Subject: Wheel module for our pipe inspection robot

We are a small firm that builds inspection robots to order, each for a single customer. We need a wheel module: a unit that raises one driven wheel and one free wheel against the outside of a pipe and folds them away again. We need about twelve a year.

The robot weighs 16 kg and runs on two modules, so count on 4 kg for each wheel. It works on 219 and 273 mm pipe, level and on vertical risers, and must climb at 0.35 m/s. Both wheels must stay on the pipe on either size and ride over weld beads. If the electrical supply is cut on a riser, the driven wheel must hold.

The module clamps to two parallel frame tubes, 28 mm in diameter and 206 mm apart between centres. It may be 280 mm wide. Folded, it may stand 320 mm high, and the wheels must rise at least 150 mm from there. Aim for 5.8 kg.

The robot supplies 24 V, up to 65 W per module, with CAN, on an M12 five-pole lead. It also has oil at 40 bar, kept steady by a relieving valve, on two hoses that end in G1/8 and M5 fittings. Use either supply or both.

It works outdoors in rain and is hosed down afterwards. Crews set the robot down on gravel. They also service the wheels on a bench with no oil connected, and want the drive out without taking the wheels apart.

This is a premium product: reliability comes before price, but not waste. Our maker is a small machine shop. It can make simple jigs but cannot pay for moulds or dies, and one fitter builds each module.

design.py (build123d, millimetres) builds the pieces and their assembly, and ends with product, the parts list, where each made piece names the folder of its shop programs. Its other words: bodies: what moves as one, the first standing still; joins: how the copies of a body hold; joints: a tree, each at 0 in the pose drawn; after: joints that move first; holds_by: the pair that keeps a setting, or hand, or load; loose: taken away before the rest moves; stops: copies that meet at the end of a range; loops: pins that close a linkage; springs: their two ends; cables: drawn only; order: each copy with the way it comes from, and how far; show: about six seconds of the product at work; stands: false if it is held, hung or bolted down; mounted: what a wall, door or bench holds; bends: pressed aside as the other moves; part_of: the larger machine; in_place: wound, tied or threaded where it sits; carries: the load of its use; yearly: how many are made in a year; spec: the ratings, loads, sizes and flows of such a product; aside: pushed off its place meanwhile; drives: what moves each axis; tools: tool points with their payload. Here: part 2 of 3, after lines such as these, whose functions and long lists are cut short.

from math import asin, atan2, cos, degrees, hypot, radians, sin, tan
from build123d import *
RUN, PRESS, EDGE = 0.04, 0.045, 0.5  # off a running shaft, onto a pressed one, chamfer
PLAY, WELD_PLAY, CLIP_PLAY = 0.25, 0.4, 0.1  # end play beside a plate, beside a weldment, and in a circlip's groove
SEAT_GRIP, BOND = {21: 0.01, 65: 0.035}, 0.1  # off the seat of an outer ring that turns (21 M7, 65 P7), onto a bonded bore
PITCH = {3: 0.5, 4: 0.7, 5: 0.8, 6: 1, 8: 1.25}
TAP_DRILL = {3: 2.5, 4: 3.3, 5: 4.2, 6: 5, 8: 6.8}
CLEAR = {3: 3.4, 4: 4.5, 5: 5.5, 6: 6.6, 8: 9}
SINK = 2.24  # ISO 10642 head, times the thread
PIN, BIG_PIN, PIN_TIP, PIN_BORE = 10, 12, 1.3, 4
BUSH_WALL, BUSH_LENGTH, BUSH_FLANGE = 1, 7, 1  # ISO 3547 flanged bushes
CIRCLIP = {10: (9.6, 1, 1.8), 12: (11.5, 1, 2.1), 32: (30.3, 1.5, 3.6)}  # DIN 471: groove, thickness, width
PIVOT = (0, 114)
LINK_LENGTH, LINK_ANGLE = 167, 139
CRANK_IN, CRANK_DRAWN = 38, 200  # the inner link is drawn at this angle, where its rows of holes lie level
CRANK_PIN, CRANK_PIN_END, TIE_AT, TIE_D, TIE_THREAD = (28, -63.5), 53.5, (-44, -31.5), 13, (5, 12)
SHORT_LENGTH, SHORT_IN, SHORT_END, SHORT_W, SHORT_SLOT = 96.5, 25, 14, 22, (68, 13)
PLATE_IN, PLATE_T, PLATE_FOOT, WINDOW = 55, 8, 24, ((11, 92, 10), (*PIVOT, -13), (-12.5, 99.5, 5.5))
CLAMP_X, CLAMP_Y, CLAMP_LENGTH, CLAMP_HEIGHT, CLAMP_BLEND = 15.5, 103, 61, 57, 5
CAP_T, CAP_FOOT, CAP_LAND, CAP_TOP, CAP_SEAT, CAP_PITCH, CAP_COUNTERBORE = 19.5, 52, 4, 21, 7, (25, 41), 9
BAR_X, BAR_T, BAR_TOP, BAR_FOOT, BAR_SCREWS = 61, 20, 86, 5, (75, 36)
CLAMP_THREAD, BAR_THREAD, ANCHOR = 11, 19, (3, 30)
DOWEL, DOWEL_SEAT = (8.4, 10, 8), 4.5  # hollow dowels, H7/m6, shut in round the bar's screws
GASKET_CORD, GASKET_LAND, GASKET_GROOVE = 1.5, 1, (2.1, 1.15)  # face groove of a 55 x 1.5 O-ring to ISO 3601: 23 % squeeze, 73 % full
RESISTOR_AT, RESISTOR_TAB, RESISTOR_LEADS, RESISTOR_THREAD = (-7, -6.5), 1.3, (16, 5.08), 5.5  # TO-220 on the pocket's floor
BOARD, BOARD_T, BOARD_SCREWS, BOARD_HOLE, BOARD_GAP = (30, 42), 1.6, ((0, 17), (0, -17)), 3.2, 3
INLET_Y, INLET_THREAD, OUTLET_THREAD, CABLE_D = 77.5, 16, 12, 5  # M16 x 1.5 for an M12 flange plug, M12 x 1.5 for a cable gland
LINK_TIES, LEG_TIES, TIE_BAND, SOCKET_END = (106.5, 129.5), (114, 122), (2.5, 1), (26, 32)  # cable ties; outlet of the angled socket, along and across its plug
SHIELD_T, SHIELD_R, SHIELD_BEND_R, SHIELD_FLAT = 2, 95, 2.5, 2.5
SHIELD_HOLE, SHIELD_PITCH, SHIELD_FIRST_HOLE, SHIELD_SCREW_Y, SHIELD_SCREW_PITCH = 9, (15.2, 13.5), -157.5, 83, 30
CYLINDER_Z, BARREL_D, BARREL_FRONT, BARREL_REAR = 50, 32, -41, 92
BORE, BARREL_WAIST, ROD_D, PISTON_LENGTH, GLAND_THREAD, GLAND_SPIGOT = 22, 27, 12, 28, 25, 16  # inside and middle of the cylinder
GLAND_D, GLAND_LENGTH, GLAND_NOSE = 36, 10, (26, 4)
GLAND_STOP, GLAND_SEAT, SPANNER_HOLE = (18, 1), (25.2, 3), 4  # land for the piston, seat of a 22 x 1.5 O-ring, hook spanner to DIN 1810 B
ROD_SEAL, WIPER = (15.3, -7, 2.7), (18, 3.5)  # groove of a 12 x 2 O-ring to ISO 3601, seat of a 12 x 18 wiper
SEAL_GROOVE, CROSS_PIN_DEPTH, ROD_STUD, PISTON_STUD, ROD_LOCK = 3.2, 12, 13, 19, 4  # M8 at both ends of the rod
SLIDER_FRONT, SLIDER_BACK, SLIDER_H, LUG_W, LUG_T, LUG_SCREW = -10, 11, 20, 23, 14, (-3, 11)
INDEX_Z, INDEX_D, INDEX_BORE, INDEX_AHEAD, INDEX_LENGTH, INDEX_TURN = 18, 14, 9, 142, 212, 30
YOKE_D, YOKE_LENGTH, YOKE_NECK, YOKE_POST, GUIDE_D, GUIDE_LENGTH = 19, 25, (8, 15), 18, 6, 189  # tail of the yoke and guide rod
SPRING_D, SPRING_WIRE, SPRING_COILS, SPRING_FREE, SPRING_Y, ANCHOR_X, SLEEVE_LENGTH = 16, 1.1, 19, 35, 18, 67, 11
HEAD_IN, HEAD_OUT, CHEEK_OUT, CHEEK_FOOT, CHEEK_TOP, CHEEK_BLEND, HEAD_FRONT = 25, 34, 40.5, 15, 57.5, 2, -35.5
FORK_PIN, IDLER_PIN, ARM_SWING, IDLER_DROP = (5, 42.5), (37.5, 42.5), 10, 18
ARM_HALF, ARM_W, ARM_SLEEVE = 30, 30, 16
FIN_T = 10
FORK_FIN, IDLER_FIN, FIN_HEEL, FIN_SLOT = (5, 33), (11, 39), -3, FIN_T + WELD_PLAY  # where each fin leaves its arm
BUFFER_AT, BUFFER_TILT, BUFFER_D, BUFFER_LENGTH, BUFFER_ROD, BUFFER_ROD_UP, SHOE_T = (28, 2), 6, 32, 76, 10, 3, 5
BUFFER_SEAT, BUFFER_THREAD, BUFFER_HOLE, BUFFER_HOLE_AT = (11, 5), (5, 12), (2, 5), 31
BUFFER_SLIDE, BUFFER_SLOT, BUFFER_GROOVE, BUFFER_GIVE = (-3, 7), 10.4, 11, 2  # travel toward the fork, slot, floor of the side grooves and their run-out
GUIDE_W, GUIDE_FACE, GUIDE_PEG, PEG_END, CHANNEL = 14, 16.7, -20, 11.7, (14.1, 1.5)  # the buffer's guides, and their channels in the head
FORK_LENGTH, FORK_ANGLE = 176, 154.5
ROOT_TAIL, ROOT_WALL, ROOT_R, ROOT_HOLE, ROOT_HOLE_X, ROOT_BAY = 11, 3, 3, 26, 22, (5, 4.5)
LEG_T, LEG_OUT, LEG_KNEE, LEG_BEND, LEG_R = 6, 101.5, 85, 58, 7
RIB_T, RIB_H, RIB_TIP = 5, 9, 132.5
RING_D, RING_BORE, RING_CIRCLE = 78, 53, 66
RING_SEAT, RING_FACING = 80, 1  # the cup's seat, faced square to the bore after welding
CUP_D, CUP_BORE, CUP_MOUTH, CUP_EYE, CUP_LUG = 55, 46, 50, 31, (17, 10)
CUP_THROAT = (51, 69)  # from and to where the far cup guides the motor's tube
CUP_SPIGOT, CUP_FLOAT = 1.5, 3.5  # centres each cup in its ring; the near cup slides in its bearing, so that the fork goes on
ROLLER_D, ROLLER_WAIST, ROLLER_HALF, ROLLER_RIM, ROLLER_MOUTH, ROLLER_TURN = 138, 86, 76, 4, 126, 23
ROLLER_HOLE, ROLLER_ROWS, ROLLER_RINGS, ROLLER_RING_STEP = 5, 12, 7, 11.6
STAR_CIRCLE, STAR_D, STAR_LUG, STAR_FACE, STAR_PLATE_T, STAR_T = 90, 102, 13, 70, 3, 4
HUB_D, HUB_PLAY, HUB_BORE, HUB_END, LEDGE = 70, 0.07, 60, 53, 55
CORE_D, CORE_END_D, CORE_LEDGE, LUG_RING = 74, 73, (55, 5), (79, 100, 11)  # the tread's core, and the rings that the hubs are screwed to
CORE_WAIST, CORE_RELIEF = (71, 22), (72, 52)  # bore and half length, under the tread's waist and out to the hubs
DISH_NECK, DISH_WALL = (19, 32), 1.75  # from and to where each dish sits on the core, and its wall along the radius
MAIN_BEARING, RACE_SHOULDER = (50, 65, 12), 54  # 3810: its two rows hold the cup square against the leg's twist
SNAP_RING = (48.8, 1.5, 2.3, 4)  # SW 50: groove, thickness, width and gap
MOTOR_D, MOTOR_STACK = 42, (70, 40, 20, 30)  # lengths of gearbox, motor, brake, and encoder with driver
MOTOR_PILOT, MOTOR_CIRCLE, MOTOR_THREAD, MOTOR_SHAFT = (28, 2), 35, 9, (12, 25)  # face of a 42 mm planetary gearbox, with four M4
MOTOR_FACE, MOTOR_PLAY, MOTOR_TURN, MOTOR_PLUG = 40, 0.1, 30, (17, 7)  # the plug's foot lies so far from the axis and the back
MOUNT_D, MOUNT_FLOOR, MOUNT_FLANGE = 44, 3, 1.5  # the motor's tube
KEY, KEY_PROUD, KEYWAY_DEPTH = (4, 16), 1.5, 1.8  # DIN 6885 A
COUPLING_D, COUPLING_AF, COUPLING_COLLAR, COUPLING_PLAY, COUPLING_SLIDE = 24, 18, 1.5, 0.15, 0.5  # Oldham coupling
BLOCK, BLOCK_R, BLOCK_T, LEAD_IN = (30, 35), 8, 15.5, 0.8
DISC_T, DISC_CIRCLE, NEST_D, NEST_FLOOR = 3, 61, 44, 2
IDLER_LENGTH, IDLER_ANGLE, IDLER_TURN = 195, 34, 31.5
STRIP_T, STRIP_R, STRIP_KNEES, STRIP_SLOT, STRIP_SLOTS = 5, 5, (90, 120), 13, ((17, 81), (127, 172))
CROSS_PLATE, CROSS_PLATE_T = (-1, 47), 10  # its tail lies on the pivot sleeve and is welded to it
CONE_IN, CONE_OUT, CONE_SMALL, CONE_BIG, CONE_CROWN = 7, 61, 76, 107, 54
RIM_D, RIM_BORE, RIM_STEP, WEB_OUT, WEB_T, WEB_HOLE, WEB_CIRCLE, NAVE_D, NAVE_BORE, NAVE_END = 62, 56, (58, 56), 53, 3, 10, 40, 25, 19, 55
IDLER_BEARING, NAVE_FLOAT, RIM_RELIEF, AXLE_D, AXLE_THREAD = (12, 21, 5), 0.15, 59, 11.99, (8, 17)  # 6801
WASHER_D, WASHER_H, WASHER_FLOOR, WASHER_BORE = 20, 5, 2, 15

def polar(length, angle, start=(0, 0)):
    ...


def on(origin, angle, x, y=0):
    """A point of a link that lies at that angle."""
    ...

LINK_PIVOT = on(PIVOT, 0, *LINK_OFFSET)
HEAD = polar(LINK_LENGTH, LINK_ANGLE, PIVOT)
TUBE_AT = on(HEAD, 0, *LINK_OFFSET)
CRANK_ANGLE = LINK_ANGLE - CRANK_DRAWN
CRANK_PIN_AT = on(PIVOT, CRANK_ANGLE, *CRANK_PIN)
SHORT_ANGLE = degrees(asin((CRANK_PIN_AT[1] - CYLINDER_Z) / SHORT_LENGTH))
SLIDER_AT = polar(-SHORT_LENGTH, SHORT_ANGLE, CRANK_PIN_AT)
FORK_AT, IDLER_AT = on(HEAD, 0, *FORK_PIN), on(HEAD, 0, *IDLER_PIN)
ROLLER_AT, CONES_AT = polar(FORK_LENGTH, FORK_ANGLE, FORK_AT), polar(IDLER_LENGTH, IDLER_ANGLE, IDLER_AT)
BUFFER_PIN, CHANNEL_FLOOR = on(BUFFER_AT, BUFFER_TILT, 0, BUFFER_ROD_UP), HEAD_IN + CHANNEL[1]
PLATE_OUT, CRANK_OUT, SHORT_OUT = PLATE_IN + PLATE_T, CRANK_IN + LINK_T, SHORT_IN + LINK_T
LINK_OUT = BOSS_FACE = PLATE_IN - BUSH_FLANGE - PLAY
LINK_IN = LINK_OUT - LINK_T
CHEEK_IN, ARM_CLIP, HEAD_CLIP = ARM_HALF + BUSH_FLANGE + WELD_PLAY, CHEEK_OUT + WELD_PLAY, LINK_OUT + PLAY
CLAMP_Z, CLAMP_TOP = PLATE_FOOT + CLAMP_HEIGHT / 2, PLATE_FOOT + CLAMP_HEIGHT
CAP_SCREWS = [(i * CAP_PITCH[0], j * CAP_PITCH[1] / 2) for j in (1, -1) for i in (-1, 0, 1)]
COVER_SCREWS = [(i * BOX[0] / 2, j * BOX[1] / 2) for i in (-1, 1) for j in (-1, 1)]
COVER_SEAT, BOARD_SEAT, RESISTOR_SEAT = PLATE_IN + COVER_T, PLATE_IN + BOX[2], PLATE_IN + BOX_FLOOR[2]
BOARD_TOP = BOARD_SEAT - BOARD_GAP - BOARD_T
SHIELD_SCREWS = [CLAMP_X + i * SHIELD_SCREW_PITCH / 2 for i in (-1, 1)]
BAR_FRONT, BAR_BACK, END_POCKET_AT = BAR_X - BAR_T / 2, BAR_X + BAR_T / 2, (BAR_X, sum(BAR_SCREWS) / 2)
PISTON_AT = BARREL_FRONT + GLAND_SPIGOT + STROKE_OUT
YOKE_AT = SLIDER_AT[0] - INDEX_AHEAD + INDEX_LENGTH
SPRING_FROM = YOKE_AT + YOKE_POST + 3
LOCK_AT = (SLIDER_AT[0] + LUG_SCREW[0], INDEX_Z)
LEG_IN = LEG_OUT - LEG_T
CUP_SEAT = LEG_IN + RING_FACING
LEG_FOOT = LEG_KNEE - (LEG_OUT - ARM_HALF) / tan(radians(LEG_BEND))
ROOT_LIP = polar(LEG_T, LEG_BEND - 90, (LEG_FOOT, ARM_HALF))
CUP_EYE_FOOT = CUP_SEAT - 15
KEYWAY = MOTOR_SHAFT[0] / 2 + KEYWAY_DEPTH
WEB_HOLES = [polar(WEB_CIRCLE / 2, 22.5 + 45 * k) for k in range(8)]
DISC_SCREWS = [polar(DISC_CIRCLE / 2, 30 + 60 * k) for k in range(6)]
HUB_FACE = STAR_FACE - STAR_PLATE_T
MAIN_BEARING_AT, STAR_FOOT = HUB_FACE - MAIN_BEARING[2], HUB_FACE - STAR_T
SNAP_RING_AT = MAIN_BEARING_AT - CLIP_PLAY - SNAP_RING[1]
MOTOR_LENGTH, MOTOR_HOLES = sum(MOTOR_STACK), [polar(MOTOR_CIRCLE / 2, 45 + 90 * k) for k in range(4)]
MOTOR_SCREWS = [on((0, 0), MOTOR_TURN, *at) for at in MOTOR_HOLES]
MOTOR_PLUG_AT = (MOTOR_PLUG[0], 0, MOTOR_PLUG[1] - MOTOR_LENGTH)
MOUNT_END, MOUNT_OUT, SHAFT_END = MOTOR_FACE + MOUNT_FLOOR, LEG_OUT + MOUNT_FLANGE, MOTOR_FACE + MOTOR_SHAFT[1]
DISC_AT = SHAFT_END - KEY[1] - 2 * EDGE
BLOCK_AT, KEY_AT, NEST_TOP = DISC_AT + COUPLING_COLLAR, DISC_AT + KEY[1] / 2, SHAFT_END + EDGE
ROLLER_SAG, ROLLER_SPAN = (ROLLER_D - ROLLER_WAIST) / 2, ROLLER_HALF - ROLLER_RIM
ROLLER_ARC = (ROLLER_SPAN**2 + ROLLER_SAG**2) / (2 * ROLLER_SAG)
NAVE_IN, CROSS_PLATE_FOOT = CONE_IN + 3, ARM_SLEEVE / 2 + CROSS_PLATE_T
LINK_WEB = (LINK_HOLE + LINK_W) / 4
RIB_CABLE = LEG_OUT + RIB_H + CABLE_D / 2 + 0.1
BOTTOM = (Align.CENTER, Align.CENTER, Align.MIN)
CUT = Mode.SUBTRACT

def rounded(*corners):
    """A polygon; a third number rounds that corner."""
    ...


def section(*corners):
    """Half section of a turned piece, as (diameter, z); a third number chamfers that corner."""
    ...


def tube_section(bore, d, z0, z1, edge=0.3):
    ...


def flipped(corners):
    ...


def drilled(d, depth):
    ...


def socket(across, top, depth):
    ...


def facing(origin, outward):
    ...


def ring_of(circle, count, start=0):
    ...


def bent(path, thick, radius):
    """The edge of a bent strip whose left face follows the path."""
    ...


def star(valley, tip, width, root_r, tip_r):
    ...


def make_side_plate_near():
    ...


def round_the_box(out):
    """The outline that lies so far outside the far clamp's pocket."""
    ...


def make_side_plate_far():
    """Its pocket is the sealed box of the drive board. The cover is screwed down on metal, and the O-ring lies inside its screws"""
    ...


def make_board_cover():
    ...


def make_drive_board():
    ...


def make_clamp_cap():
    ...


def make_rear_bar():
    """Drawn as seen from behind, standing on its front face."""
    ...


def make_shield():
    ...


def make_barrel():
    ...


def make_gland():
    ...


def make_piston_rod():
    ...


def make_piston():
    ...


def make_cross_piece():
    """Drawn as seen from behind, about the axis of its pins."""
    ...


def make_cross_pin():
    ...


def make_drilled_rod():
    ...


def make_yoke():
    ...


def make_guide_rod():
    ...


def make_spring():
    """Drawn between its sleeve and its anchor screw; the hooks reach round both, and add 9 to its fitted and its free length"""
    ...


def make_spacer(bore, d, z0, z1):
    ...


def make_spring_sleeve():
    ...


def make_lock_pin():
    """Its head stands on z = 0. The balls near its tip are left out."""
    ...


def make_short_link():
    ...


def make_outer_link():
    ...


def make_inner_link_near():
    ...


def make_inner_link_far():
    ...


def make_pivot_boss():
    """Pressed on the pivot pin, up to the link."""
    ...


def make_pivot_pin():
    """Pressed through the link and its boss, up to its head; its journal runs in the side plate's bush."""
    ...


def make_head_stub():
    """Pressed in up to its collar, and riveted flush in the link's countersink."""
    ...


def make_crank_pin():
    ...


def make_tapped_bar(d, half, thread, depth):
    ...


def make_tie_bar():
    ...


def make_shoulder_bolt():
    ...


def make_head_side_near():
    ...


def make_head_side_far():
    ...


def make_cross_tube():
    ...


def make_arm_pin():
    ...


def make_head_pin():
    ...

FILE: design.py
def make_buffer():
    """It slides on its rod and on the guides' pegs, so that each arm bears on the other through it and the wheels share the load."""
    back, ahead = BUFFER_SLIDE
    with BuildPart() as buffer:
        revolve(section((0, -BUFFER_LENGTH / 2), (BUFFER_D, -BUFFER_LENGTH / 2, 1), (BUFFER_D, BUFFER_LENGTH / 2, 1), (0, BUFFER_LENGTH / 2)), Axis.Z)
        with BuildSketch(Plane.YZ):
            with Locations((BUFFER_ROD_UP, (ahead + back) / 2)):
                SlotOverall(ahead - back + BUFFER_ROD, BUFFER_SLOT, rotation=90)
        extrude(amount=BUFFER_D, both=True, mode=CUT)
        end = GUIDE_PEG + back - BUFFER_GIVE
        for way in (1, -1):
            with BuildSketch(Plane.YZ.offset(way * BUFFER_GROOVE)):
                with Locations((BUFFER_ROD_UP, end / 2)):
                    SlotCenterToCenter(-end, BUFFER_SLOT, rotation=90)
            extrude(amount=way * BUFFER_D, mode=CUT)
            with Locations(facing((way * BUFFER_D / 2, 0, BUFFER_HOLE_AT), (way, 0, 0))):
                add(drilled(*BUFFER_HOLE), mode=CUT)
    return buffer.part


def make_buffer_guide():
    """It sits on the rod and in the head's channel. Its peg runs in the buffer's groove, and keeps the buffer in line when both shoes lift off"""
    with BuildPart() as guide:
        with BuildSketch(Plane.XY.offset(GUIDE_FACE)):
            with Locations((GUIDE_PEG / 2, 0)):
                SlotCenterToCenter(-GUIDE_PEG, GUIDE_W)
        extrude(amount=CHANNEL_FLOOR - CLIP_PLAY - GUIDE_FACE)
        with Locations((GUIDE_PEG, 0, PEG_END)):
            Cylinder(BUFFER_ROD / 2, GUIDE_FACE - PEG_END, align=BOTTOM)
        chamfer(guide.edges().group_by(Axis.Z)[0], EDGE)
        Hole(BUFFER_ROD / 2 + 0.05)
    return guide.part


def make_buffer_rod():
    return make_tapped_bar(BUFFER_ROD, CHANNEL_FLOOR, *BUFFER_THREAD)


# Both arms
def make_pivot_sleeve():
    with BuildPart() as sleeve:
        revolve(tube_section(PIN + 2 * BUSH_WALL, ARM_SLEEVE, -ARM_HALF, ARM_HALF), Axis.Z)
    return sleeve.part


def make_shoe():
    with BuildPart() as shoe:
        revolve(Plane.XZ * rounded((0, 0), (BUFFER_D / 2, 0), (BUFFER_D / 2, SHOE_T, 4), (0, SHOE_T)), Axis.Z)
    return shoe.part


def make_fin(pin, angle, corners, toe, front, back):
    """A curved lever from the corners of its root on an arm to its toe on a shoe."""
    root = [on(pin, angle, *at) for at in corners]
    with BuildPart() as fin:
        with BuildSketch():
            with BuildLine():
                Polyline(*root)
                ThreePointArc(root[-1], front, toe[1])
                Line(toe[1], toe[0])
                ThreePointArc(toe[0], back, root[0])
            make_face()
            with Locations(pin):
                Circle((ARM_SLEEVE + WELD_PLAY) / 2, mode=CUT)
        extrude(amount=FIN_T / 2, both=True)
    return fin.part


def make_fork_fin():
    """Its tongue passes through the root's floor and round the sleeve, and is welded to the root's roof, so that neither wall is bent"""
    under, roof, r = ARM_W / 2, ROOT_WALL - ARM_W / 2, ARM_SLEEVE / 2
    toe = [on(BUFFER_AT, BUFFER_TILT, -BUFFER_LENGTH / 2 - SHOE_T, y) for y in (12, -4)]
    tongue = [(FIN_HEEL, under), (FIN_HEEL, roof), (r, roof), (FORK_FIN[1], r + 1)]
    return make_fin(FORK_PIN, FORK_ANGLE, [(FORK_FIN[0], under), *tongue, (FORK_FIN[1], under)], toe, (-36, 20), (-15, 21))


def make_idler_fin():
    toe = [on(BUFFER_AT, BUFFER_TILT, BUFFER_LENGTH / 2 + SHOE_T, y) for y in (10, -4)]
    return make_fin(IDLER_PIN, IDLER_ANGLE, [(x, -CROSS_PLATE_FOOT) for x in IDLER_FIN], toe, (87, 26), (68.5, 26))


def fin_slot():
    with BuildSketch() as slot:
        with Locations(((FIN_HEEL + FORK_FIN[1]) / 2, 0)):
            RectangleRounded(FORK_FIN[1] - FIN_HEEL + 4.4, FIN_SLOT, 3.2)
    return slot.sketch


# Fork
def root_mouth():
    """What is cut from the front of the fork's root, seen from above."""
    (x, z), (land, deep) = ROOT_LIP, ROOT_BAY
    with BuildSketch() as mouth:
        with BuildLine():
            flank = Polyline((x, z - land), (x, z), polar(-2 * LEG_T, LEG_BEND - 90, ROOT_LIP), (x + 10, ARM_HALF + 5), (x + 10, 0))
            mirror(flank, Plane.XZ)
            ThreePointArc((x, z - land), (x - deep, 0), (x, land - z))
        make_face()
    return mouth.sketch


def make_fork_root():
    with BuildPart() as root:
        with BuildSketch(Plane.YZ.offset(-ROOT_TAIL)):
            RectangleRounded(ARM_W, 2 * ARM_HALF, ROOT_R)
            Rectangle(ARM_W - 2 * ROOT_WALL, 2 * (ARM_HALF - ROOT_WALL), mode=CUT)
        extrude(amount=ROOT_TAIL + ROOT_LIP[0])
        extrude(Plane.XZ * root_mouth(), ARM_W, both=True, mode=CUT)
        with Locations((ROOT_HOLE_X, -ARM_W / 2)):
            Cylinder(ROOT_HOLE / 2, ARM_W, rotation=(90, 0, 0), mode=CUT)
        extrude(Plane.XZ * fin_slot(), ARM_W, dir=(0, 1, 0), mode=CUT)
        Hole(ARM_SLEEVE / 2)
    return root.part


def leg_outline(start, bore=RING_BORE):
    with BuildSketch() as shape:
        with Locations((start, 0)):
            Rectangle(FORK_LENGTH - start, ARM_W, align=(Align.MIN, Align.CENTER))
        with Locations((FORK_LENGTH, 0)):
            Circle(RING_D / 2)
        fillet([v for v in shape.vertices() if v.X > start + 1 and abs(abs(v.Y) - ARM_W / 2) < 0.01], 20)
        with Locations((FORK_LENGTH, 0)):
            Circle(bore / 2, mode=CUT)
            with PolarLocations(RING_CIRCLE / 2, 12):
                Circle(CLEAR[4] / 2, mode=CUT)
    return shape.sketch


def make_fork_leg():
    with BuildPart() as leg:
        side = bent([(LEG_FOOT, ARM_HALF), (LEG_KNEE, LEG_OUT), (FORK_LENGTH + RING_D, LEG_OUT)], LEG_T, LEG_R)
        extrude(Plane.XZ * side, RING_D, both=True)
        extrude(leg_outline(0), LEG_OUT + 1, mode=Mode.INTERSECT)
        with Locations((FORK_LENGTH, 0, LEG_IN)):
            Cylinder(RING_SEAT / 2, RING_FACING, align=BOTTOM, mode=CUT)
        with Locations(*[(FORK_LENGTH + x, y, LEG_OUT) for x, y in ring_of(RING_CIRCLE, 6, 30)]):
            CounterSinkHole(CLEAR[4] / 2, CLEAR[4] / 2 + EDGE, LEG_T, counter_sink_angle=90)
    return leg.part


def rib_outline():
    slant = radians(LEG_BEND)
    return rounded((LEG_FOOT, ARM_HALF), (LEG_KNEE, LEG_OUT, LEG_R + LEG_T), (RIB_TIP, LEG_OUT), (RIB_TIP, LEG_OUT + 1), (RIB_TIP - 8, LEG_OUT + RIB_H, 4),
                   (LEG_KNEE - RIB_H * tan(slant / 2), LEG_OUT + RIB_H, 10), (LEG_FOOT - RIB_H / sin(slant), ARM_HALF))


def make_fork_rib():
    with BuildPart() as rib:
        extrude(rib_outline(), RIB_T / 2, both=True)
        with BuildSketch(Plane.XZ):
            SlotOverall(2 * RIB_TIP, RIB_T)
        extrude(amount=LEG_OUT + 2 * RIB_H, both=True, mode=Mode.INTERSECT)
    return rib.part


def make_cup(shoulder, inner_end):
    """A hollow stub axle, with six lugs behind the fork's ring and a spigot in it."""
    journal, spigot, top = MAIN_BEARING[0] - 0.01, RING_BORE - RUN, CUP_SEAT + CUP_SPIGOT
    with BuildPart() as cup:
        extrude(Plane.XY.offset(CUP_SEAT - CUP_LUG[1]) * star(CUP_D + 1, RING_D, CUP_LUG[0], 4, 0), CUP_LUG[1])
        Hole(CUP_D / 2 - 1)
        revolve(section((CUP_MOUTH, top), (spigot, top, 0.3), (spigot, CUP_SEAT), (CUP_D, CUP_SEAT), (CUP_D, shoulder, (CUP_D - RACE_SHOULDER) / 2),
                        (journal, shoulder), *inner_end(journal)), Axis.Z)
        with Locations(*ring_of(RING_CIRCLE, 6)):
            Hole(2)
    return cup.part


def make_cup_near():
    return make_cup(HUB_FACE + CUP_FLOAT, lambda journal: [(journal, MAIN_BEARING_AT, EDGE), (CUP_BORE, MAIN_BEARING_AT), (CUP_BORE, CUP_EYE_FOOT),
                                                           (CUP_EYE, CUP_EYE_FOOT), (CUP_EYE, CUP_SEAT - 2, EDGE), (CUP_MOUTH, CUP_SEAT - 2)])


def make_cup_far():
    (end, step), groove = CUP_THROAT, SNAP_RING[0]
    return make_cup(HUB_FACE, lambda journal: [(journal, MAIN_BEARING_AT), (groove, MAIN_BEARING_AT), (groove, SNAP_RING_AT), (journal, SNAP_RING_AT),
                                               (journal, end, EDGE), (MOUNT_D, end, EDGE), (MOUNT_D, step, LEAD_IN), (CUP_MOUTH, step)])


def make_motor_tube():
    """Holds the gearmotor by its face. It goes in through the far ring and cup, and its flange lies under that ring's screws"""
    d, spigot, step = MOUNT_D - RUN, RING_BORE - RUN, CUP_SPIGOT - LEG_OUT
    outside = [(RING_D, -MOUNT_OUT, 0.3), (RING_D, -LEG_OUT), (spigot, -LEG_OUT), (spigot, step, 0.3), (d, step), (d, MOUNT_END, EDGE)]
    inside = [(MOTOR_PILOT[0], MOUNT_END), (MOTOR_PILOT[0], MOTOR_FACE), (MOTOR_D, MOTOR_FACE), (MOTOR_D, -MOUNT_OUT, EDGE)]
    with BuildPart() as tube:
        revolve(section(*outside, *inside), Axis.Z)
        with Locations(*[(x, y, MOUNT_END) for x, y in MOTOR_SCREWS]):
            Hole(CLEAR[4] / 2, MOUNT_FLOOR)
        with Locations(*[(x, y, -LEG_OUT) for x, y in ring_of(RING_CIRCLE, 12)]):
            Hole(CLEAR[4] / 2, MOUNT_FLANGE)
    return tube.part


# Drive roller
def roller_holes():
    """Each hole's mouth, its way out square to the tread, and its depth."""
    holes = []
    for row in range(ROLLER_ROWS):
        turn = (row + 0.5) * 360 / ROLLER_ROWS
        for ring in range(ROLLER_RINGS):
            lean = radians((ring - ROLLER_RINGS // 2) * ROLLER_RING_STEP)
            r = ROLLER_WAIST / 2 + ROLLER_ARC * (1 - cos(lean))
            holes.append(((*polar(r, turn), ROLLER_ARC * sin(lean)), (*polar(cos(lean), turn), -sin(lean)), 20))
    return holes


def dish_holes():
    """The tread's two outer rings of holes pass through the dish."""
    return [h for h in roller_holes() if h[0][2] > DISH_NECK[1]]


def make_roller():
    """The tread: it lies on the core at its waist, and on the two dishes from there out to its rims."""
    r, bore, (foot, knee), seat = ROLLER_D / 2, (CORE_D + BOND) / 2, DISH_NECK, DISH_WALL + BOND / 2
    end = [(r, ROLLER_SPAN), (r, ROLLER_HALF - 1), (r - 1, ROLLER_HALF), (ROLLER_MOUTH / 2 + seat, ROLLER_HALF), (bore + seat, knee),
           (bore + seat, foot), (bore + EDGE, foot), (bore, foot - EDGE)]
    with BuildPart() as roller:
        with BuildSketch(Plane.XZ):
            with BuildLine():
                Polyline(*end, *flipped(end))
                ThreePointArc((r, -ROLLER_SPAN), (ROLLER_WAIST / 2, 0), (r, ROLLER_SPAN))
            make_face()
        revolve(axis=Axis.Z)
        add([facing(mouth, way) * Pos(0, 0, 1) * drilled(ROLLER_HOLE, depth + 1) for mouth, way, depth in roller_holes()], mode=CUT)
    return roller.part


def make_roller_dish():
    """Backs a flange of the tread out to its rim, where large pipes bear; its neck is bonded on the core."""
    bore, (foot, knee), wall = CORE_D + BOND, DISH_NECK, 2 * DISH_WALL
    with BuildPart() as dish:
        revolve(section((bore, foot, 0.3), (bore + wall, foot, 0.3), (bore + wall, knee), (ROLLER_MOUTH + wall, ROLLER_HALF), (ROLLER_MOUTH, ROLLER_HALF),
                        (bore, knee)), Axis.Z)
        add([facing(mouth, way) * drilled(ROLLER_HOLE, depth / 2) for mouth, way, depth in dish_holes()], mode=CUT)
    return dish.part


def make_roller_core():
    """Carries the tread and its dishes, shuts the gearmotor in and takes the torque from the drive disc"""
    (eye, thick), half = CORE_LEDGE, STAR_FOOT - 0.2
    end = [(CORE_D, LEDGE), (CORE_END_D, LEDGE), (CORE_END_D, half, 0.3), (HUB_D, half, 0.3)]
    (waist, middle), (relief, reach), back = CORE_WAIST, CORE_RELIEF, DISC_AT - thick
    bore = [(HUB_D, back), (HUB_D, back - EDGE), (relief, back - EDGE), (relief, middle), (waist, middle), (waist, -middle), (relief, -middle),
            (relief, -reach), (HUB_D, -reach)]
    with BuildPart() as core:
        revolve(section(*end, (HUB_D, DISC_AT), (eye, DISC_AT), (eye, back, EDGE), *bore, *flipped(end)), Axis.Z)
        with Locations(*[(x, y, DISC_AT - thick) for x, y in DISC_SCREWS]):
            Cylinder(1.5, thick, align=BOTTOM, mode=CUT)
    return core.part


def make_lug_ring():
    with BuildPart() as ring:
        extrude(Plane.XY.offset(LEDGE) * star(*LUG_RING, 6.5, 3), STAR_FOOT - LEDGE)
        Hole((CORE_END_D + BOND) / 2)
        with Locations(*ring_of(STAR_CIRCLE, 6)):
            Hole(2)
    return ring.part


def make_star_hub():
    """The star plate holds the bearing's outer ring on its shoulder."""
    seat, spigot = MAIN_BEARING[1] - SEAT_GRIP[MAIN_BEARING[1]], HUB_D - HUB_PLAY
    with BuildPart() as hub:
        extrude(Plane.XY.offset(STAR_FOOT) * star(HUB_D + 1, STAR_D, STAR_LUG, 7, 4), STAR_T)
        Hole(spigot / 2 - 1)
        revolve(section((HUB_BORE, HUB_END), (spigot, HUB_END, EDGE), (spigot, HUB_FACE), (seat, HUB_FACE, EDGE), (seat, MAIN_BEARING_AT),
                        (HUB_BORE, MAIN_BEARING_AT)), Axis.Z)
        with Locations(*ring_of(STAR_CIRCLE, 6)):
            Hole(CLEAR[4] / 2)
    return hub.part


def make_star_plate():
    with BuildPart() as plate:
        extrude(star(HUB_D - 3, STAR_D, STAR_LUG, 9, 4), STAR_PLATE_T)
        Hole(CUP_D / 2 + 1)
        with Locations(*ring_of(STAR_CIRCLE, 6)):
            Hole(CLEAR[4] / 2)
    return plate.part

def make_drive_disc():
    """Closes the core. The coupling's block slides along y in its nest."""
    face, top = DISC_AT + DISC_T, NEST_TOP + NEST_FLOOR
    with BuildPart() as disc:
        revolve(section((0, DISC_AT), (HUB_D - RUN, DISC_AT, EDGE), (HUB_D - RUN, face), (NEST_D, face), (NEST_D, top, EDGE), (0, top)), Axis.Z)
        with BuildSketch(Plane.XY.offset(DISC_AT)):
            RectangleRounded(BLOCK[0] + COUPLING_PLAY, BLOCK[1] + 2 * COUPLING_SLIDE, BLOCK_R - COUPLING_SLIDE)
        extrude(amount=NEST_TOP - DISC_AT, mode=CUT)
        chamfer(disc.faces().sort_by(Axis.Z)[0].inner_wires().edges(), LEAD_IN)
        with Locations(*[(x, y, face) for x, y in DISC_SCREWS]):
            CounterSinkHole(CLEAR[3] / 2, SINK * 3 / 2, counter_sink_angle=90)
    return disc.part


def make_coupling_block():
    """The coupling's hub slides along x in its slot."""
    with BuildPart() as block:
        with BuildSketch(Plane.XY.offset(BLOCK_AT)):
            RectangleRounded(*BLOCK, BLOCK_R)
            RectangleRounded(COUPLING_D + 2 * COUPLING_SLIDE, COUPLING_AF + COUPLING_PLAY, 4.2, mode=CUT)
        extrude(amount=BLOCK_T)
        chamfer(block.faces().sort_by(Axis.Z)[0].inner_wires().edges(), LEAD_IN)
    return block.part


def make_coupling_hub():
    """Keyed to the shaft, with a set screw on the key."""
    top = SHAFT_END - EDGE
    with BuildPart() as hub:
        revolve(tube_section(MOTOR_SHAFT[0], COUPLING_D, DISC_AT, top, EDGE), Axis.Z)
        with Locations(*[(0, way * (COUPLING_AF + COUPLING_D) / 2, BLOCK_AT) for way in (1, -1)]):
            Box(COUPLING_D, COUPLING_D, top - BLOCK_AT, align=BOTTOM, mode=CUT)
        with Locations((0, 0, DISC_AT)):
            Box(KEYWAY, KEY[0], top - DISC_AT, align=(Align.MIN, Align.CENTER, Align.MIN), mode=CUT)
        with Locations(facing((COUPLING_D / 2, 0, KEY_AT), (1, 0, 0))):
            Hole(2, COUPLING_D / 2 - KEYWAY + EDGE)
    return hub.part


# Idler
def strip_path():
    return [(-ARM_W, ARM_HALF), (STRIP_KNEES[0], ARM_HALF), (STRIP_KNEES[1], STRIP_T), (IDLER_LENGTH + ARM_W, STRIP_T)]


def strip_outline(shift=0):
    """The strip from the side; shift lets the wheel's end out, for the flat blank."""
    h, end = ARM_W / 2, IDLER_LENGTH + shift
    heel = polar(h, 180 - IDLER_ANGLE + IDLER_DROP)  # the tail's face stands upright on its stop
    with BuildSketch() as shape:
        add(rounded((-h * tan(radians(45 + (IDLER_ANGLE - IDLER_DROP) / 2)), -h, 1), (end, -h), (end, h), (0, h), heel))
        with Locations((0, 0), (end, 0)):
            Circle(h)
        for (start, stop), moved in zip(STRIP_SLOTS, (0, shift)):
            with Locations(((start + stop) / 2 + moved, 0)):
                SlotOverall(stop - start, STRIP_SLOT, mode=CUT)
    return shape.sketch


def make_idler_strip_near():
    with BuildPart() as strip:
        extrude(Plane.XZ * bent(strip_path(), STRIP_T, STRIP_R), ARM_W, both=True)
        extrude(Pos(0, 0, -1) * strip_outline(), ARM_HALF + 2, mode=Mode.INTERSECT)
        Hole(ARM_SLEEVE / 2)
        with Locations((IDLER_LENGTH, 0)):
            Hole(IDLER_BEARING[0] / 2)
    return strip.part


def make_idler_strip_far():
    return mirror(make_idler_strip_near(), Plane.XY)


def make_cross_plate():
    with BuildPart() as plate:
        with BuildSketch():
            with Locations((sum(CROSS_PLATE) / 2, 0)):
                RectangleRounded(CROSS_PLATE[1] - CROSS_PLATE[0], 2 * (ARM_HALF - STRIP_T), 1)
        extrude(amount=CROSS_PLATE_T)
    return plate.part


def make_idler_axle():
    """Short of the bearings' faces, so that the screws clamp them."""
    with BuildPart() as axle:
        add(make_tapped_bar(AXLE_D, NAVE_END - 0.3, *AXLE_THREAD))
        Hole(TAP_DRILL[AXLE_THREAD[0]] / 2)
    return axle.part


def make_axle_washer():
    """A cup round the axle screw: it clamps the inner ring and shields the bearing's seal."""
    floor, top = NAVE_END + WASHER_FLOOR, NAVE_END + WASHER_H
    with BuildPart() as washer:
        revolve(section((CLEAR[8], NAVE_END), (14.5, NAVE_END), (14.5, NAVE_END + EDGE), (WASHER_D, NAVE_END + EDGE), (WASHER_D, top, EDGE),
                        (WASHER_BORE, top), (WASHER_BORE, floor), (CLEAR[8], floor)), Axis.Z)
    return washer.part


def make_idler_hub():
    seat, width, web = IDLER_BEARING[1] - SEAT_GRIP[IDLER_BEARING[1]], IDLER_BEARING[2], WEB_OUT - WEB_T
    deep = width + NAVE_FLOAT  # so that the axle screw does not load one bearing against the other
    with BuildPart() as hub:
        revolve(section((seat, NAVE_IN, 0.3), (NAVE_D, NAVE_IN), (NAVE_D, web), (RIM_RELIEF, web), (RIM_RELIEF, CONE_IN), (RIM_D, CONE_IN, EDGE),
                        (RIM_D, CONE_OUT, EDGE), (RIM_STEP[0], CONE_OUT, EDGE), RIM_STEP, (RIM_BORE, RIM_STEP[1]), (RIM_BORE, WEB_OUT),
                        (NAVE_D, WEB_OUT), (NAVE_D, NAVE_END), (seat, NAVE_END, 0.3),
                        (seat, NAVE_END - width), (NAVE_BORE, NAVE_END - width), (NAVE_BORE, NAVE_IN + deep), (seat, NAVE_IN + deep)), Axis.Z)
        with Locations(*WEB_HOLES):
            Hole(WEB_HOLE / 2)
    return hub.part


def make_cone():
    bore = (RIM_D + BOND) / 2
    with BuildPart() as cone:
        revolve(Plane.XZ * rounded((bore, CONE_IN), (CONE_SMALL / 2, CONE_IN, 2), (CONE_BIG / 2, CONE_CROWN, 4), (RIM_D / 2 + 2, CONE_OUT), (bore, CONE_OUT)), Axis.Z)
    return cone.part


def make_arm_spacer():
    return make_spacer(IDLER_BEARING[0] + 0.1, 15, STRIP_T, NAVE_IN)


def make_bearing_spacer():
    return make_spacer(IDLER_BEARING[0] + 0.1, 15, NAVE_IN + IDLER_BEARING[2], NAVE_END - IDLER_BEARING[2])


# Bought parts
def shank(d, length):
    return [(0, -length), (d, -length, 0.6 * PITCH[d])]


def make_cap_screw(d, length):
    head = {3: 5.5, 4: 7, 5: 8.5}[d]
    with BuildPart() as screw:
        revolve(section(*shank(d, length), (d, 0), (head, 0), (head, d, d / 10), (0, d)), Axis.Z)
        add(socket({3: 2.5, 4: 3, 5: 4}[d], d, 0.55 * d), mode=CUT)
    return screw.part


def make_button_screw(d, length):
    head, high, key = {3: (5.7, 1.65, 2), 4: (7.6, 2.2, 2.5), 5: (9.5, 2.75, 3), 8: (14, 4.4, 5)}[d]
    with BuildPart() as screw:
        revolve(section(*shank(d, length), (d, 0), (0, 0)), Axis.Z)
        with BuildSketch(Plane.XZ):
            with BuildLine():
                Polyline((0.62 * key, high), (0, high), (0, 0), (head / 2, 0), (head / 2, 0.15 * high))
                RadiusArc((0.62 * key, high), (head / 2, 0.15 * high), 0.6 * head)
            make_face()
        revolve(axis=Axis.Z)
        add(socket(key, high, 0.6 * high), mode=CUT)
    return screw.part


def make_sunk_screw(d, length):
    with BuildPart() as screw:
        revolve(section(*shank(d, length), (d, (d - SINK * d) / 2), (SINK * d, 0), (0, 0)), Axis.Z)
        add(socket({3: 2, 4: 2.5, 5: 3}[d], 0, 0.4 * d), mode=CUT)
    return screw.part


def make_set_screw(d, length):
    with BuildPart() as screw:
        revolve(section(*shank(d, length), (d, 0), (0, 0)), Axis.Z)
        add(socket(d / 2, 0, d / 2), mode=CUT)
    return screw.part


def make_lock_nut():
    with BuildPart() as nut:
        with BuildSketch():
            RegularPolygon(5, 6, major_radius=False)
        extrude(amount=5.2)
        revolve(section((0, 0), (11.6, 0, 0.8), (11.6, 5.2, 0.8), (0, 5.2)), Axis.Z, mode=Mode.INTERSECT)
        revolve(section((0, 5.2), (9.4, 5.2), (9.4, 7, 0.7), (0, 7)), Axis.Z)
        Hole(3)
    return nut.part


def make_circlip(size):
    groove, thick, width = CIRCLIP[size]
    with BuildPart() as clip:
        with BuildSketch():
            with Locations((-width / 4, 0)):
                Circle(groove / 2 + 0.75 * width)
            ears = [(groove / 2 + 0.8 * width, way * 1.05 * width) for way in (1, -1)]
            with Locations(*ears):
                Circle(0.85 * width)
                Circle(0.35 * width, mode=CUT)
            Circle(groove / 2, mode=CUT)
            Rectangle(size, 0.4 * width, align=(Align.MIN, Align.CENTER), mode=CUT)
        extrude(amount=thick)
    return clip.part


def make_snap_ring():
    groove, thick, width, gap = SNAP_RING
    with BuildPart() as ring:
        with BuildSketch():
            Circle(groove / 2 + width)
            Circle(groove / 2, mode=CUT)
            Rectangle(groove, gap, align=(Align.MIN, Align.CENTER), mode=CUT)
        extrude(amount=thick)
    return ring.part


def make_bush(bore):
    """Its flange stands on z = 0."""
    d, foot = bore + 2 * BUSH_WALL, BUSH_FLANGE - BUSH_LENGTH
    with BuildPart() as bush:
        revolve(section((bore, foot), (d, foot, 0.3), (d, 0), (bore + 8, 0), (bore + 8, BUSH_FLANGE), (bore, BUSH_FLANGE, 0.3)), Axis.Z)
    return bush.part


def make_ring(bore, d, width):
    with BuildPart() as ring:
        revolve(section((bore, 0), (d, 0), (d, width), (bore, width)), Axis.Z)
    return ring.part


def make_inner_ring(bore, d, width, rows=1):
    """The inner ring of a sealed ball bearing, with its rows of balls."""
    with BuildPart() as ring:
        add(make_ring(bore, bore + (d - bore) * 0.32, width))
        with Locations(*[(0, 0, width * (k + 1) / (rows + 1)) for k in range(rows)]):
            Torus((bore + d) / 4, (d - bore) * 0.12)
    return ring.part


def make_outer_ring(bore, d, width, rows=1):
    with BuildPart() as ring:
        add(make_ring(bore + (d - bore) * 0.32 + 0.2, d, width))
        with Locations(*[(0, 0, width * (k + 1) / (rows + 1)) for k in range(rows)]):
            Torus((bore + d) / 4, (d - bore) * 0.12 + 0.02, mode=CUT)
    return ring.part


def make_rod_wiper():
    """Its case stands on z = 0, and its lip looks up."""
    d, case = WIPER
    with BuildPart() as wiper:
        revolve(section((ROD_D + 1, 0), (d, 0, 0.3), (d, case), (ROD_D + 3.5, case), (ROD_D + 2.5, case - 1), (ROD_D + 1, case + 1.5),
                        (ROD_D - 0.4, case + 1.5), (ROD_D + 1, 1.5)), Axis.Z)
    return wiper.part


def make_o_ring(bore, cord):
    with BuildPart() as ring:
        Torus((bore + cord) / 2, cord / 2)
    return ring.part


def make_cover_gasket():
    """An O-ring, as it lies in its groove."""
    path = round_the_box(GASKET_LAND + GASKET_GROOVE[0] / 2).wire()
    with BuildPart() as ring:
        with BuildSketch(Plane(path @ 0, z_dir=path % 0)):
            Circle(GASKET_CORD / 2)
        sweep(path=path)
    return ring.part


def make_brake_resistor():
    """TO-220, about the hole of its tab; its leads point along x."""
    (end, pitch), wide, start, stop = RESISTOR_LEADS, 10.2, 3.5, 13
    with BuildPart() as resistor:
        extrude(rounded((-3, -wide / 2), (stop, -wide / 2), (stop, wide / 2), (-3, wide / 2)), RESISTOR_TAB, dir=(0, 0, 1))
        with Locations(((start + stop) / 2, 0)):
            Box(stop - start, wide, 4.5, align=BOTTOM)
        with Locations(*[((stop + end) / 2, way * pitch / 2, 2.5) for way in (1, -1)]):
            Box(end - stop, 0.8, 0.6)
        Hole(1.8)
    return resistor.part


def plug_nose(foot):
    """The nose and the pins of an M12 five-pole plug to IEC 61076-2-101; its flange is at z = 0."""
    with BuildPart() as nose:
        revolve(section((0, foot), (12, foot), (12, 15, EDGE), (8.3, 15), (8.3, 6), (0, 6)), Axis.Z)
        with Locations(*[(x, y, 6) for x, y in [(0, 0), *ring_of(5, 4, 45)]]):
            Cylinder(0.5, 6.5, align=BOTTOM)
    return nose.part


def make_gearmotor():
    """Gearbox, motor, brake, and encoder with driver in a sealed row. It is mounted by the gearbox's face, z = 0; its plug points along x."""
    d, pilot, proud, shaft = MOTOR_D - MOTOR_PLAY, MOTOR_PILOT[0] - RUN, MOTOR_PILOT[1], MOTOR_SHAFT[0]
    joints = [-sum(MOTOR_STACK[:k]) for k in range(1, len(MOTOR_STACK))]
    seams = [c for z in joints for c in ((d, z + EDGE), (d - 2 * EDGE, z), (d, z - EDGE))]
    with BuildPart() as motor:
        revolve(section((0, -14), (24, -14), (24, -10), (shaft, -10), (shaft, proud), (pilot, proud, EDGE), (pilot, 0), (d, 0, EDGE), *seams,
                        (d, -MOTOR_LENGTH, EDGE), (0, -MOTOR_LENGTH)), Axis.Z)
        with Locations(*MOTOR_HOLES):
            Hole(2, MOTOR_THREAD)
        with Locations(facing(MOTOR_PLUG_AT, (1, 0, 0))):
            add(plug_nose(0))
    return motor.part


def make_motor_shaft():
    d, inside = MOTOR_SHAFT[0] - 0.02, MOTOR_FACE - 10.05
    with BuildPart() as shaft:
        revolve(section((0, inside - 3.9), (23.9, inside - 3.9), (23.9, inside), (d, inside), (d, SHAFT_END, EDGE), (0, SHAFT_END)), Axis.Z)
        with BuildSketch(Plane.YZ.offset(MOTOR_SHAFT[0] / 2 + KEY_PROUD)):
            with Locations((0, KEY_AT)):
                SlotOverall(KEY[1], KEY[0], rotation=90)
        extrude(amount=-KEY[0])
    return shaft.part


def make_flange_plug():
    """Its hexagon stands on z = 0."""
    with BuildPart() as plug:
        with BuildSketch():
            RegularPolygon(9.5, 6, major_radius=False)
        extrude(amount=4.5)
        revolve(section((0, -8), (INLET_THREAD, -8, EDGE), (INLET_THREAD, 0), (0, 0)), Axis.Z)
        add(plug_nose(4.5))
    return plug.part


def make_cable_gland():
    """Its hexagon stands on z = 0."""
    with BuildPart() as gland:
        with BuildSketch():
            RegularPolygon(7.5, 6, major_radius=False)
        extrude(amount=3.5)
        revolve(section((0, -8), (OUTLET_THREAD, -8, EDGE), (OUTLET_THREAD, 5.5), (16.7, 5.5), (16.7, 16), (12, 22), (0, 22)), Axis.Z)
        Hole(3.25)
    return gland.part


def make_cable_socket():
    """Angled M12 five-pole socket, moulded on the cable, where it sits on its plug; the cable leaves along x."""
    high, out = SOCKET_END
    with BuildPart() as nut:
        revolve(section((12, 7), (14.5, 7, EDGE), (14.5, 19), (13, 19), (13, high + 7, 1), (0, high + 7), (0, 15), (12, 15)), Axis.Z)
        boot = section((0, 0), (11, 0), (11, out - 10), (9, out - 8), (8, out), (CABLE_D, out), (CABLE_D, out - 8), (0, out - 8))
        revolve(facing((0, 0, high), (1, 0, 0)) * boot, Axis((0, 0, high), (1, 0, 0)))
    return nut.part


def make_cable_tie(*bundle):
    """Drawn tight round the corners of a bundle, with its head beside the first."""
    wide, thick = TIE_BAND
    inside = rounded(*bundle)
    with BuildPart() as tie:
        with BuildSketch(Plane.YZ):
            offset(inside, thick)
            with Locations((bundle[0][0] + 2.1, bundle[0][1] + 3)):
                Rectangle(4, 4)
            add(inside, mode=CUT)
        extrude(amount=wide / 2, both=True)
    return tie.part


def make_link_tie():
    half, top = CABLE_D / 2 + 0.1, LINK_OUT + CABLE_D + 0.2
    return make_cable_tie((LINK_WEB + half, LINK_IN), (LINK_WEB + half, top, 2.5), (LINK_WEB - half, top, 2.5), (LINK_WEB - half, LINK_IN))


def make_leg_tie():
    """It goes round the leg and presses the cable onto the rib's crest"""
    half = [(ARM_W / 2, LEG_IN), (ARM_W / 2, LEG_OUT), (1, RIB_CABLE + CABLE_D / 2)]
    return make_cable_tie(*half, *[(-y, z) for y, z in reversed(half)])


# Placing
def frame(at=(0, 0), angle=0):
    """A link seen from the side, with z toward the near side."""
    return Rot(90, 0, 0) * Pos(*at) * Rot(0, 0, angle)


def along(x, z):
    """Looking back along the module, with y up."""
    return Plane(origin=(x, 0, z), x_dir=(0, 1, 0), z_dir=(1, 0, 0)).location


FLIP = Rot(180, 0, 0)


def pair(place, z=0, then=Location()):
    """The near and the far copy, both facing outward."""
    return [place * Pos(0, 0, z) * then, place * FLIP * Pos(0, 0, z) * then]


def spot(at, y=0):
    return [at[0], y, at[1]]


if __name__ == "__main__":
    base, crank, head = frame(), frame(PIVOT, CRANK_ANGLE), frame(HEAD)
    outer, short = frame(LINK_PIVOT, LINK_ANGLE), frame(SLIDER_AT, SHORT_ANGLE)
    fork, idler = frame(FORK_AT, FORK_ANGLE), frame(IDLER_AT, IDLER_ANGLE)
    axle, roller = frame(ROLLER_AT, FORK_ANGLE), frame(ROLLER_AT, FORK_ANGLE + ROLLER_TURN)
    motor = axle * Pos(0, 0, MOTOR_FACE) * Rot(0, 0, MOTOR_TURN)
    ring_seats = [axle * Pos(0, 0, LEG_OUT), axle * FLIP * Pos(0, 0, MOUNT_OUT)]
    cones = frame(CONES_AT, IDLER_ANGLE + IDLER_TURN)
    clamp, slider, barrel = frame((CLAMP_X, CLAMP_Z)), along(*SLIDER_AT), along(BARREL_FRONT, CYLINDER_Z)
    inlet = along(CLAMP_X + CLAMP_LENGTH / 2, CLAMP_Z) * Pos(INLET_Y, 0) * Rot(0, 0, 90)
    outlet = along(CLAMP_X - CLAMP_LENGTH / 2, CLAMP_Z) * Pos(INLET_Y, 0) * Rot(0, 0, 90) * FLIP
    buffer = head * Pos(*BUFFER_AT) * Rot(0, 0, BUFFER_TILT) * Rot(0, 90, 0)
    resistor = clamp * Pos(*RESISTOR_AT, -RESISTOR_SEAT)
    posts = pair(frame((SLIDER_AT[0] + LUG_SCREW[0], INDEX_Z + LUG_SCREW[1])), LUG_W / 2) + pair(frame((YOKE_AT + YOKE_POST, INDEX_Z)), YOKE_D / 2)
    small_bushes = [*pair(outer, LINK_OUT), *pair(frame(TUBE_AT), LINK_IN, FLIP), *pair(head, HEAD_OUT), *pair(fork, ARM_HALF), *pair(idler, ARM_HALF)]
    big_bushes = [*pair(frame(PIVOT), PLATE_IN, FLIP), *pair(short, SHORT_IN, FLIP), *pair(frame(CRANK_PIN_AT), SHORT_OUT)]
    small_clips = [*pair(frame(TUBE_AT, 235), HEAD_CLIP), *pair(frame(FORK_AT, 110), ARM_CLIP), *pair(frame(IDLER_AT, 55), ARM_CLIP)]
    big_clips = [*pair(frame(PIVOT, -5), PLATE_OUT + PLAY), *pair(frame(SLIDER_AT, 190), SHORT_OUT + PLAY),
                 *pair(frame(CRANK_PIN_AT, 90), SHORT_IN - PLAY, FLIP)]
    star_spots = [side * Pos(*at) for side in pair(roller) for at in ring_of(STAR_CIRCLE, 6)]
    idler_bearings = pair(cones, NAVE_IN) + pair(cones, NAVE_END - IDLER_BEARING[2])

    clamp_cap, cross_pin, spring, spring_sleeve = make_clamp_cap(), make_cross_pin(), make_spring(), make_spring_sleeve()
    short_link, outer_link, pivot_boss, head_stub = make_short_link(), make_outer_link(), make_pivot_boss(), make_head_stub()
    crank_pin, buffer_guide, shoulder_bolt, arm_pin = make_crank_pin(), make_buffer_guide(), make_shoulder_bolt(), make_arm_pin()
    pivot_sleeve, shoe, fork_leg, fork_rib = make_pivot_sleeve(), make_shoe(), make_fork_leg(), make_fork_rib()
    star_hub, star_plate, lug_ring, axle_washer = make_star_hub(), make_star_plate(), make_lug_ring(), make_axle_washer()
    idler_hub, cone, arm_spacer, bearing_spacer = make_idler_hub(), make_cone(), make_arm_spacer(), make_bearing_spacer()
    pivot_pin, roller_dish = make_pivot_pin(), make_roller_dish()

    assembly = Compound(children=[
        along(BAR_FRONT, 0) * make_rear_bar(),  # Rear bar-1
        base * make_side_plate_near(),  # Side plate near-1
        base * make_side_plate_far(),  # Side plate far-1
        *[place * clamp_cap for place in pair(clamp, CLAMP_Y)],  # Clamp cap
        *[place * Pos(*at) * make_cap_screw(5, 16) for place in pair(clamp, CLAMP_Y + CAP_SEAT) for at in CAP_SCREWS],  # Clamp screw
        *[place * make_ring(*DOWEL) for z in BAR_SCREWS for place in pair(frame((BAR_X, z)), PLATE_IN - DOWEL[2] / 2)],  # Bar dowel
        *[place * make_button_screw(8, 25) for z in BAR_SCREWS for place in pair(frame((BAR_X, z)), PLATE_OUT)],  # Bar screw
        inlet * make_flange_plug(),  # Inlet plug-1
        outlet * make_cable_gland(),  # Cable gland-1
        resistor * make_brake_resistor(),  # Brake resistor-1
        resistor * Pos(0, 0, RESISTOR_TAB) * make_button_screw(3, 6),  # Resistor screw-1
        *[clamp * Pos(*at, -BOARD_SEAT) * make_ring(BOARD_HOLE, 6, BOARD_GAP) for at in BOARD_SCREWS],  # Board spacer
        clamp * Pos(0, 0, BOARD_GAP - BOARD_SEAT) * make_drive_board(),  # Drive board-1
        *[clamp * Pos(*at, -BOARD_TOP) * make_button_screw(3, 10) for at in BOARD_SCREWS],  # Board screw
        clamp * Pos(0, 0, -COVER_SEAT - GASKET_GROOVE[1] / 2) * make_cover_gasket(),  # Cover gasket-1
        clamp * Pos(0, 0, -COVER_SEAT) * make_board_cover(),  # Board cover-1
        *[clamp * Pos(*at, -PLATE_IN) * make_sunk_screw(3, 8) for at in COVER_SCREWS],  # Cover screw
        make_shield(),  # Shield-1
        *[Pos(x, way * SHIELD_SCREW_Y, PLATE_FOOT - SHIELD_T) * FLIP * make_button_screw(5, 10) for way in (-1, 1) for x in SHIELD_SCREWS],  # Shield screw
        barrel * make_barrel(),  # Barrel-1
        barrel * make_gland(),  # Gland-1
        barrel * Pos(0, 0, GLAND_SEAT[1] / 2) * make_o_ring(GLAND_THREAD - 2.5, 1.5),  # Gland seal-1
        barrel * Pos(0, 0, ROD_SEAL[1] + ROD_SEAL[2] / 2) * make_o_ring((ROD_D + ROD_SEAL[0]) / 2 - 2, 2),  # Rod seal-1
        barrel * Pos(0, 0, WIPER[1] - GLAND_LENGTH - GLAND_NOSE[1]) * FLIP * make_rod_wiper(),  # Rod wiper-1
        along(BAR_BACK, CYLINDER_Z) * Rot(0, 0, 90) * make_circlip(BARREL_D),  # Barrel circlip-1
        slider * Pos(0, 0, SLIDER_BACK) * make_piston_rod(),  # Piston rod-1
        along(PISTON_AT, CYLINDER_Z) * make_piston(),  # Piston-1
        along(PISTON_AT + PISTON_LENGTH / 2, CYLINDER_Z) * make_o_ring(BORE - 4.6, 2.5),  # Piston seal-1
        slider * make_cross_piece(),  # Cross piece-1
        slider * Pos(0, 9, SLIDER_BACK - ROD_LOCK) * Rot(-90, 0, 0) * make_set_screw(3, 5),  # Rod screw-1
        *[place * cross_pin for place in pair(short)],  # Cross pin
        along(SLIDER_AT[0] - INDEX_AHEAD, INDEX_Z) * Rot(0, 0, INDEX_TURN) * make_drilled_rod(),  # Drilled rod-1
        Pos(SLIDER_AT[0] + LUG_SCREW[0], 0, INDEX_Z - INDEX_D / 2 - 4) * FLIP * make_set_screw(4, 4),  # Set screw-1
        along(YOKE_AT, INDEX_Z) * make_yoke(),  # Yoke-1
        along(BAR_FRONT, INDEX_Z) * make_guide_rod(),  # Guide rod-1
        *[place * spring_sleeve for place in posts],  # Spring sleeve
        *[place * Pos(0, 0, SLEEVE_LENGTH) * make_cap_screw(4, 16) for place in posts],  # Sleeve screw
        *[along(SPRING_FROM, INDEX_Z) * Pos(way * SPRING_Y, 0) * spring for way in (-1, 1)],  # Spring
        *[Pos(ANCHOR_X, way * SPRING_Y, BAR_FOOT) * FLIP * make_sunk_screw(*ANCHOR) for way in (-1, 1)],  # Anchor screw
        frame(LOCK_AT) * Pos(0, 0, LUG_W / 2) * make_lock_pin(),  # Lock pin-1
        *[place * short_link for place in pair(short, SHORT_IN)],  # Short link
        *[place * crank_pin for place in pair(frame(CRANK_PIN_AT))],  # Crank pin
        crank * Pos(0, 0, CRANK_IN) * make_inner_link_near(),  # Inner link near-1
        crank * Pos(0, 0, -CRANK_IN) * make_inner_link_far(),  # Inner link far-1
        *[place * pivot_boss for place in pair(frame(PIVOT, 185))],  # Pivot boss
        *[place * pivot_pin for place in pair(frame(PIVOT))],  # Pivot pin
        *[place * head_stub for place in pair(head)],  # Head stub
        crank * Pos(*TIE_AT) * make_tie_bar(),  # Tie bar-1
        *[place * make_sunk_screw(5, 16) for place in pair(crank * Pos(*TIE_AT), CRANK_OUT)],  # Tie screw
        *[place * outer_link for place in pair(outer, LINK_IN)],  # Outer link
        *[place * shoulder_bolt for place in pair(outer)],  # Shoulder bolt
        *[place * make_lock_nut() for place in pair(outer, PLATE_OUT)],  # Lock nut
        *[place * make_bush(PIN) for place in small_bushes],  # Small bush
        *[place * make_bush(BIG_PIN) for place in big_bushes],  # Large bush
        *[place * make_circlip(PIN) for place in small_clips],  # Small circlip
        *[place * make_circlip(BIG_PIN) for place in big_clips],  # Large circlip
        head * make_head_side_near(),  # Head side near-1
        head * make_head_side_far(),  # Head side far-1
        frame(TUBE_AT) * make_cross_tube(),  # Cross tube-1
        frame(TUBE_AT) * make_head_pin(),  # Head pin-1
        *[place * arm_pin for place in (fork, idler)],  # Arm pin
        buffer * make_buffer(),  # Buffer-1
        head * Pos(*BUFFER_PIN) * make_buffer_rod(),  # Buffer rod-1

        *[place * buffer_guide for place in pair(head * Pos(*BUFFER_PIN) * Rot(0, 0, BUFFER_TILT))],  # Buffer guide
        *[place * make_cap_screw(5, 12) for place in pair(head * Pos(*BUFFER_PIN), HEAD_OUT - BUFFER_SEAT[1])],  # Buffer screw
        *[place * pivot_sleeve for place in (fork, idler)],  # Pivot sleeve
        *[place * shoe for place in pair(buffer * FLIP, BUFFER_LENGTH / 2)],  # Shoe
        head * make_fork_fin(),  # Fork fin-1
        head * make_idler_fin(),  # Idler fin-1
        fork * make_fork_root(),  # Fork root-1
        *[place * fork_leg for place in pair(fork)],  # Fork leg
        *[place * Rot(90, 0, 0) * fork_rib for place in pair(fork)],  # Fork rib
        axle * make_cup_near(),  # Cup near-1
        axle * FLIP * make_cup_far(),  # Cup far-1
        *[place * Pos(*at) * make_button_screw(4, 14) for place in ring_seats for at in ring_of(RING_CIRCLE, 6)],  # Ring screw
        roller * make_roller(),  # Roller-1
        roller * make_roller_core(),  # Roller core-1
        *[place * roller_dish for place in pair(roller)],  # Roller dish
        *[place * lug_ring for place in pair(roller)],  # Lug ring
        *[place * star_hub for place in pair(roller)],  # Star hub
        *[place * star_plate for place in pair(roller, HUB_FACE)],  # Star plate
        *[place * Pos(0, 0, STAR_FACE) * make_button_screw(4, 14) for place in star_spots],  # Star screw
        *[place * make_inner_ring(*MAIN_BEARING, rows=2) for place in pair(axle, MAIN_BEARING_AT)],  # Main bearing inner
        *[place * make_outer_ring(*MAIN_BEARING, rows=2) for place in pair(axle, MAIN_BEARING_AT)],  # Main bearing outer
        axle * FLIP * Pos(0, 0, SNAP_RING_AT) * make_snap_ring(),  # Snap ring-1
        axle * make_motor_tube(),  # Motor tube-1
        motor * make_gearmotor(),  # Gearmotor-1
        roller * make_motor_shaft(),  # Motor shaft-1
        *[axle * Pos(*at, MOUNT_END) * make_button_screw(4, 10) for at in MOTOR_SCREWS],  # Motor screw
        roller * make_coupling_hub(),  # Coupling hub-1
        roller * facing((MOTOR_SHAFT[0] / 2 + KEY_PROUD + 4, 0, KEY_AT), (1, 0, 0)) * make_set_screw(4, 4),  # Set screw-2
        roller * make_coupling_block(),  # Coupling block-1
        roller * make_drive_disc(),  # Drive disc-1
        *[roller * Pos(*at, DISC_AT + DISC_T) * make_sunk_screw(3, 8) for at in DISC_SCREWS],  # Disc screw
        motor * along(*MOTOR_PLUG_AT[::2]) * make_cable_socket(),  # Cable socket-1
        *[outer * FLIP * Pos(x, 0) * make_link_tie() for x in LINK_TIES],  # Link tie
        *[fork * FLIP * Pos(x, 0) * make_leg_tie() for x in LEG_TIES],  # Leg tie
        idler * make_idler_strip_near(),  # Idler strip near-1
        idler * make_idler_strip_far(),  # Idler strip far-1
        idler * Pos(0, CROSS_PLATE_T - CROSS_PLATE_FOOT) * Rot(90, 0, 0) * make_cross_plate(),  # Cross plate-1
        cones * make_idler_axle(),  # Idler axle-1
        *[place * arm_spacer for place in pair(cones)],  # Arm spacer
        *[place * bearing_spacer for place in pair(cones)],  # Bearing spacer
        *[place * make_inner_ring(*IDLER_BEARING) for place in idler_bearings],  # Idler bearing inner
        *[place * make_outer_ring(*IDLER_BEARING) for place in idler_bearings],  # Idler bearing outer
        *[place * idler_hub for place in pair(cones)],  # Idler hub
        *[place * cone for place in pair(cones)],  # Cone
        *[place * axle_washer for place in pair(cones)],  # Axle washer
        *[place * make_button_screw(8, 16) for place in pair(cones, NAVE_END + WASHER_FLOOR)],  # Axle screw
    ])


# The product
ALU, SHEET, STAINLESS, ACETAL = "aluminium 6061-T6", "aluminium 5052-H32", "stainless steel 303", "acetal (POM)"
STRONG_ALU, RIVETING, RUBBER, BUSH = "aluminium 7075-T6", "stainless steel 304", "rubber NBR", "PPS-GF40"
ARM_SHEET = "aluminium 6061-T4"  # bent and welded as sold, then aged to T6 with its weldment
BLACK, RED, ANODISED = "blackened steel", "#a3242b plastic", "#222226 aluminium"
NEAR, FAR, UP, DOWN, FRONT, BACK = [0, -1, 0], [0, 1, 0], [0, 0, 1], [0, 0, -1], [-1, 0, 0], [1, 0, 0]
SIDES = ((1, "near", NEAR, FAR), (2, "far", FAR, NEAR))
GEARMOTOR = "servo gear motor 24 V 85 W, 42 mm frame, 160 long, 56:1 three-stage planetary, IP67, with CAN driver, encoder, power-off brake and M12 five-pole plug"
MOTOR_RPM, MOTOR_NM, RATIO, EFFICIENCY = 5040, 0.16, 56, 0.8
ROLLER_NM = round(MOTOR_NM * RATIO * EFFICIENCY, 1)  # pulls 167 N at the waist and 104 N at the rims; a riser asks 92 N with rolling loss
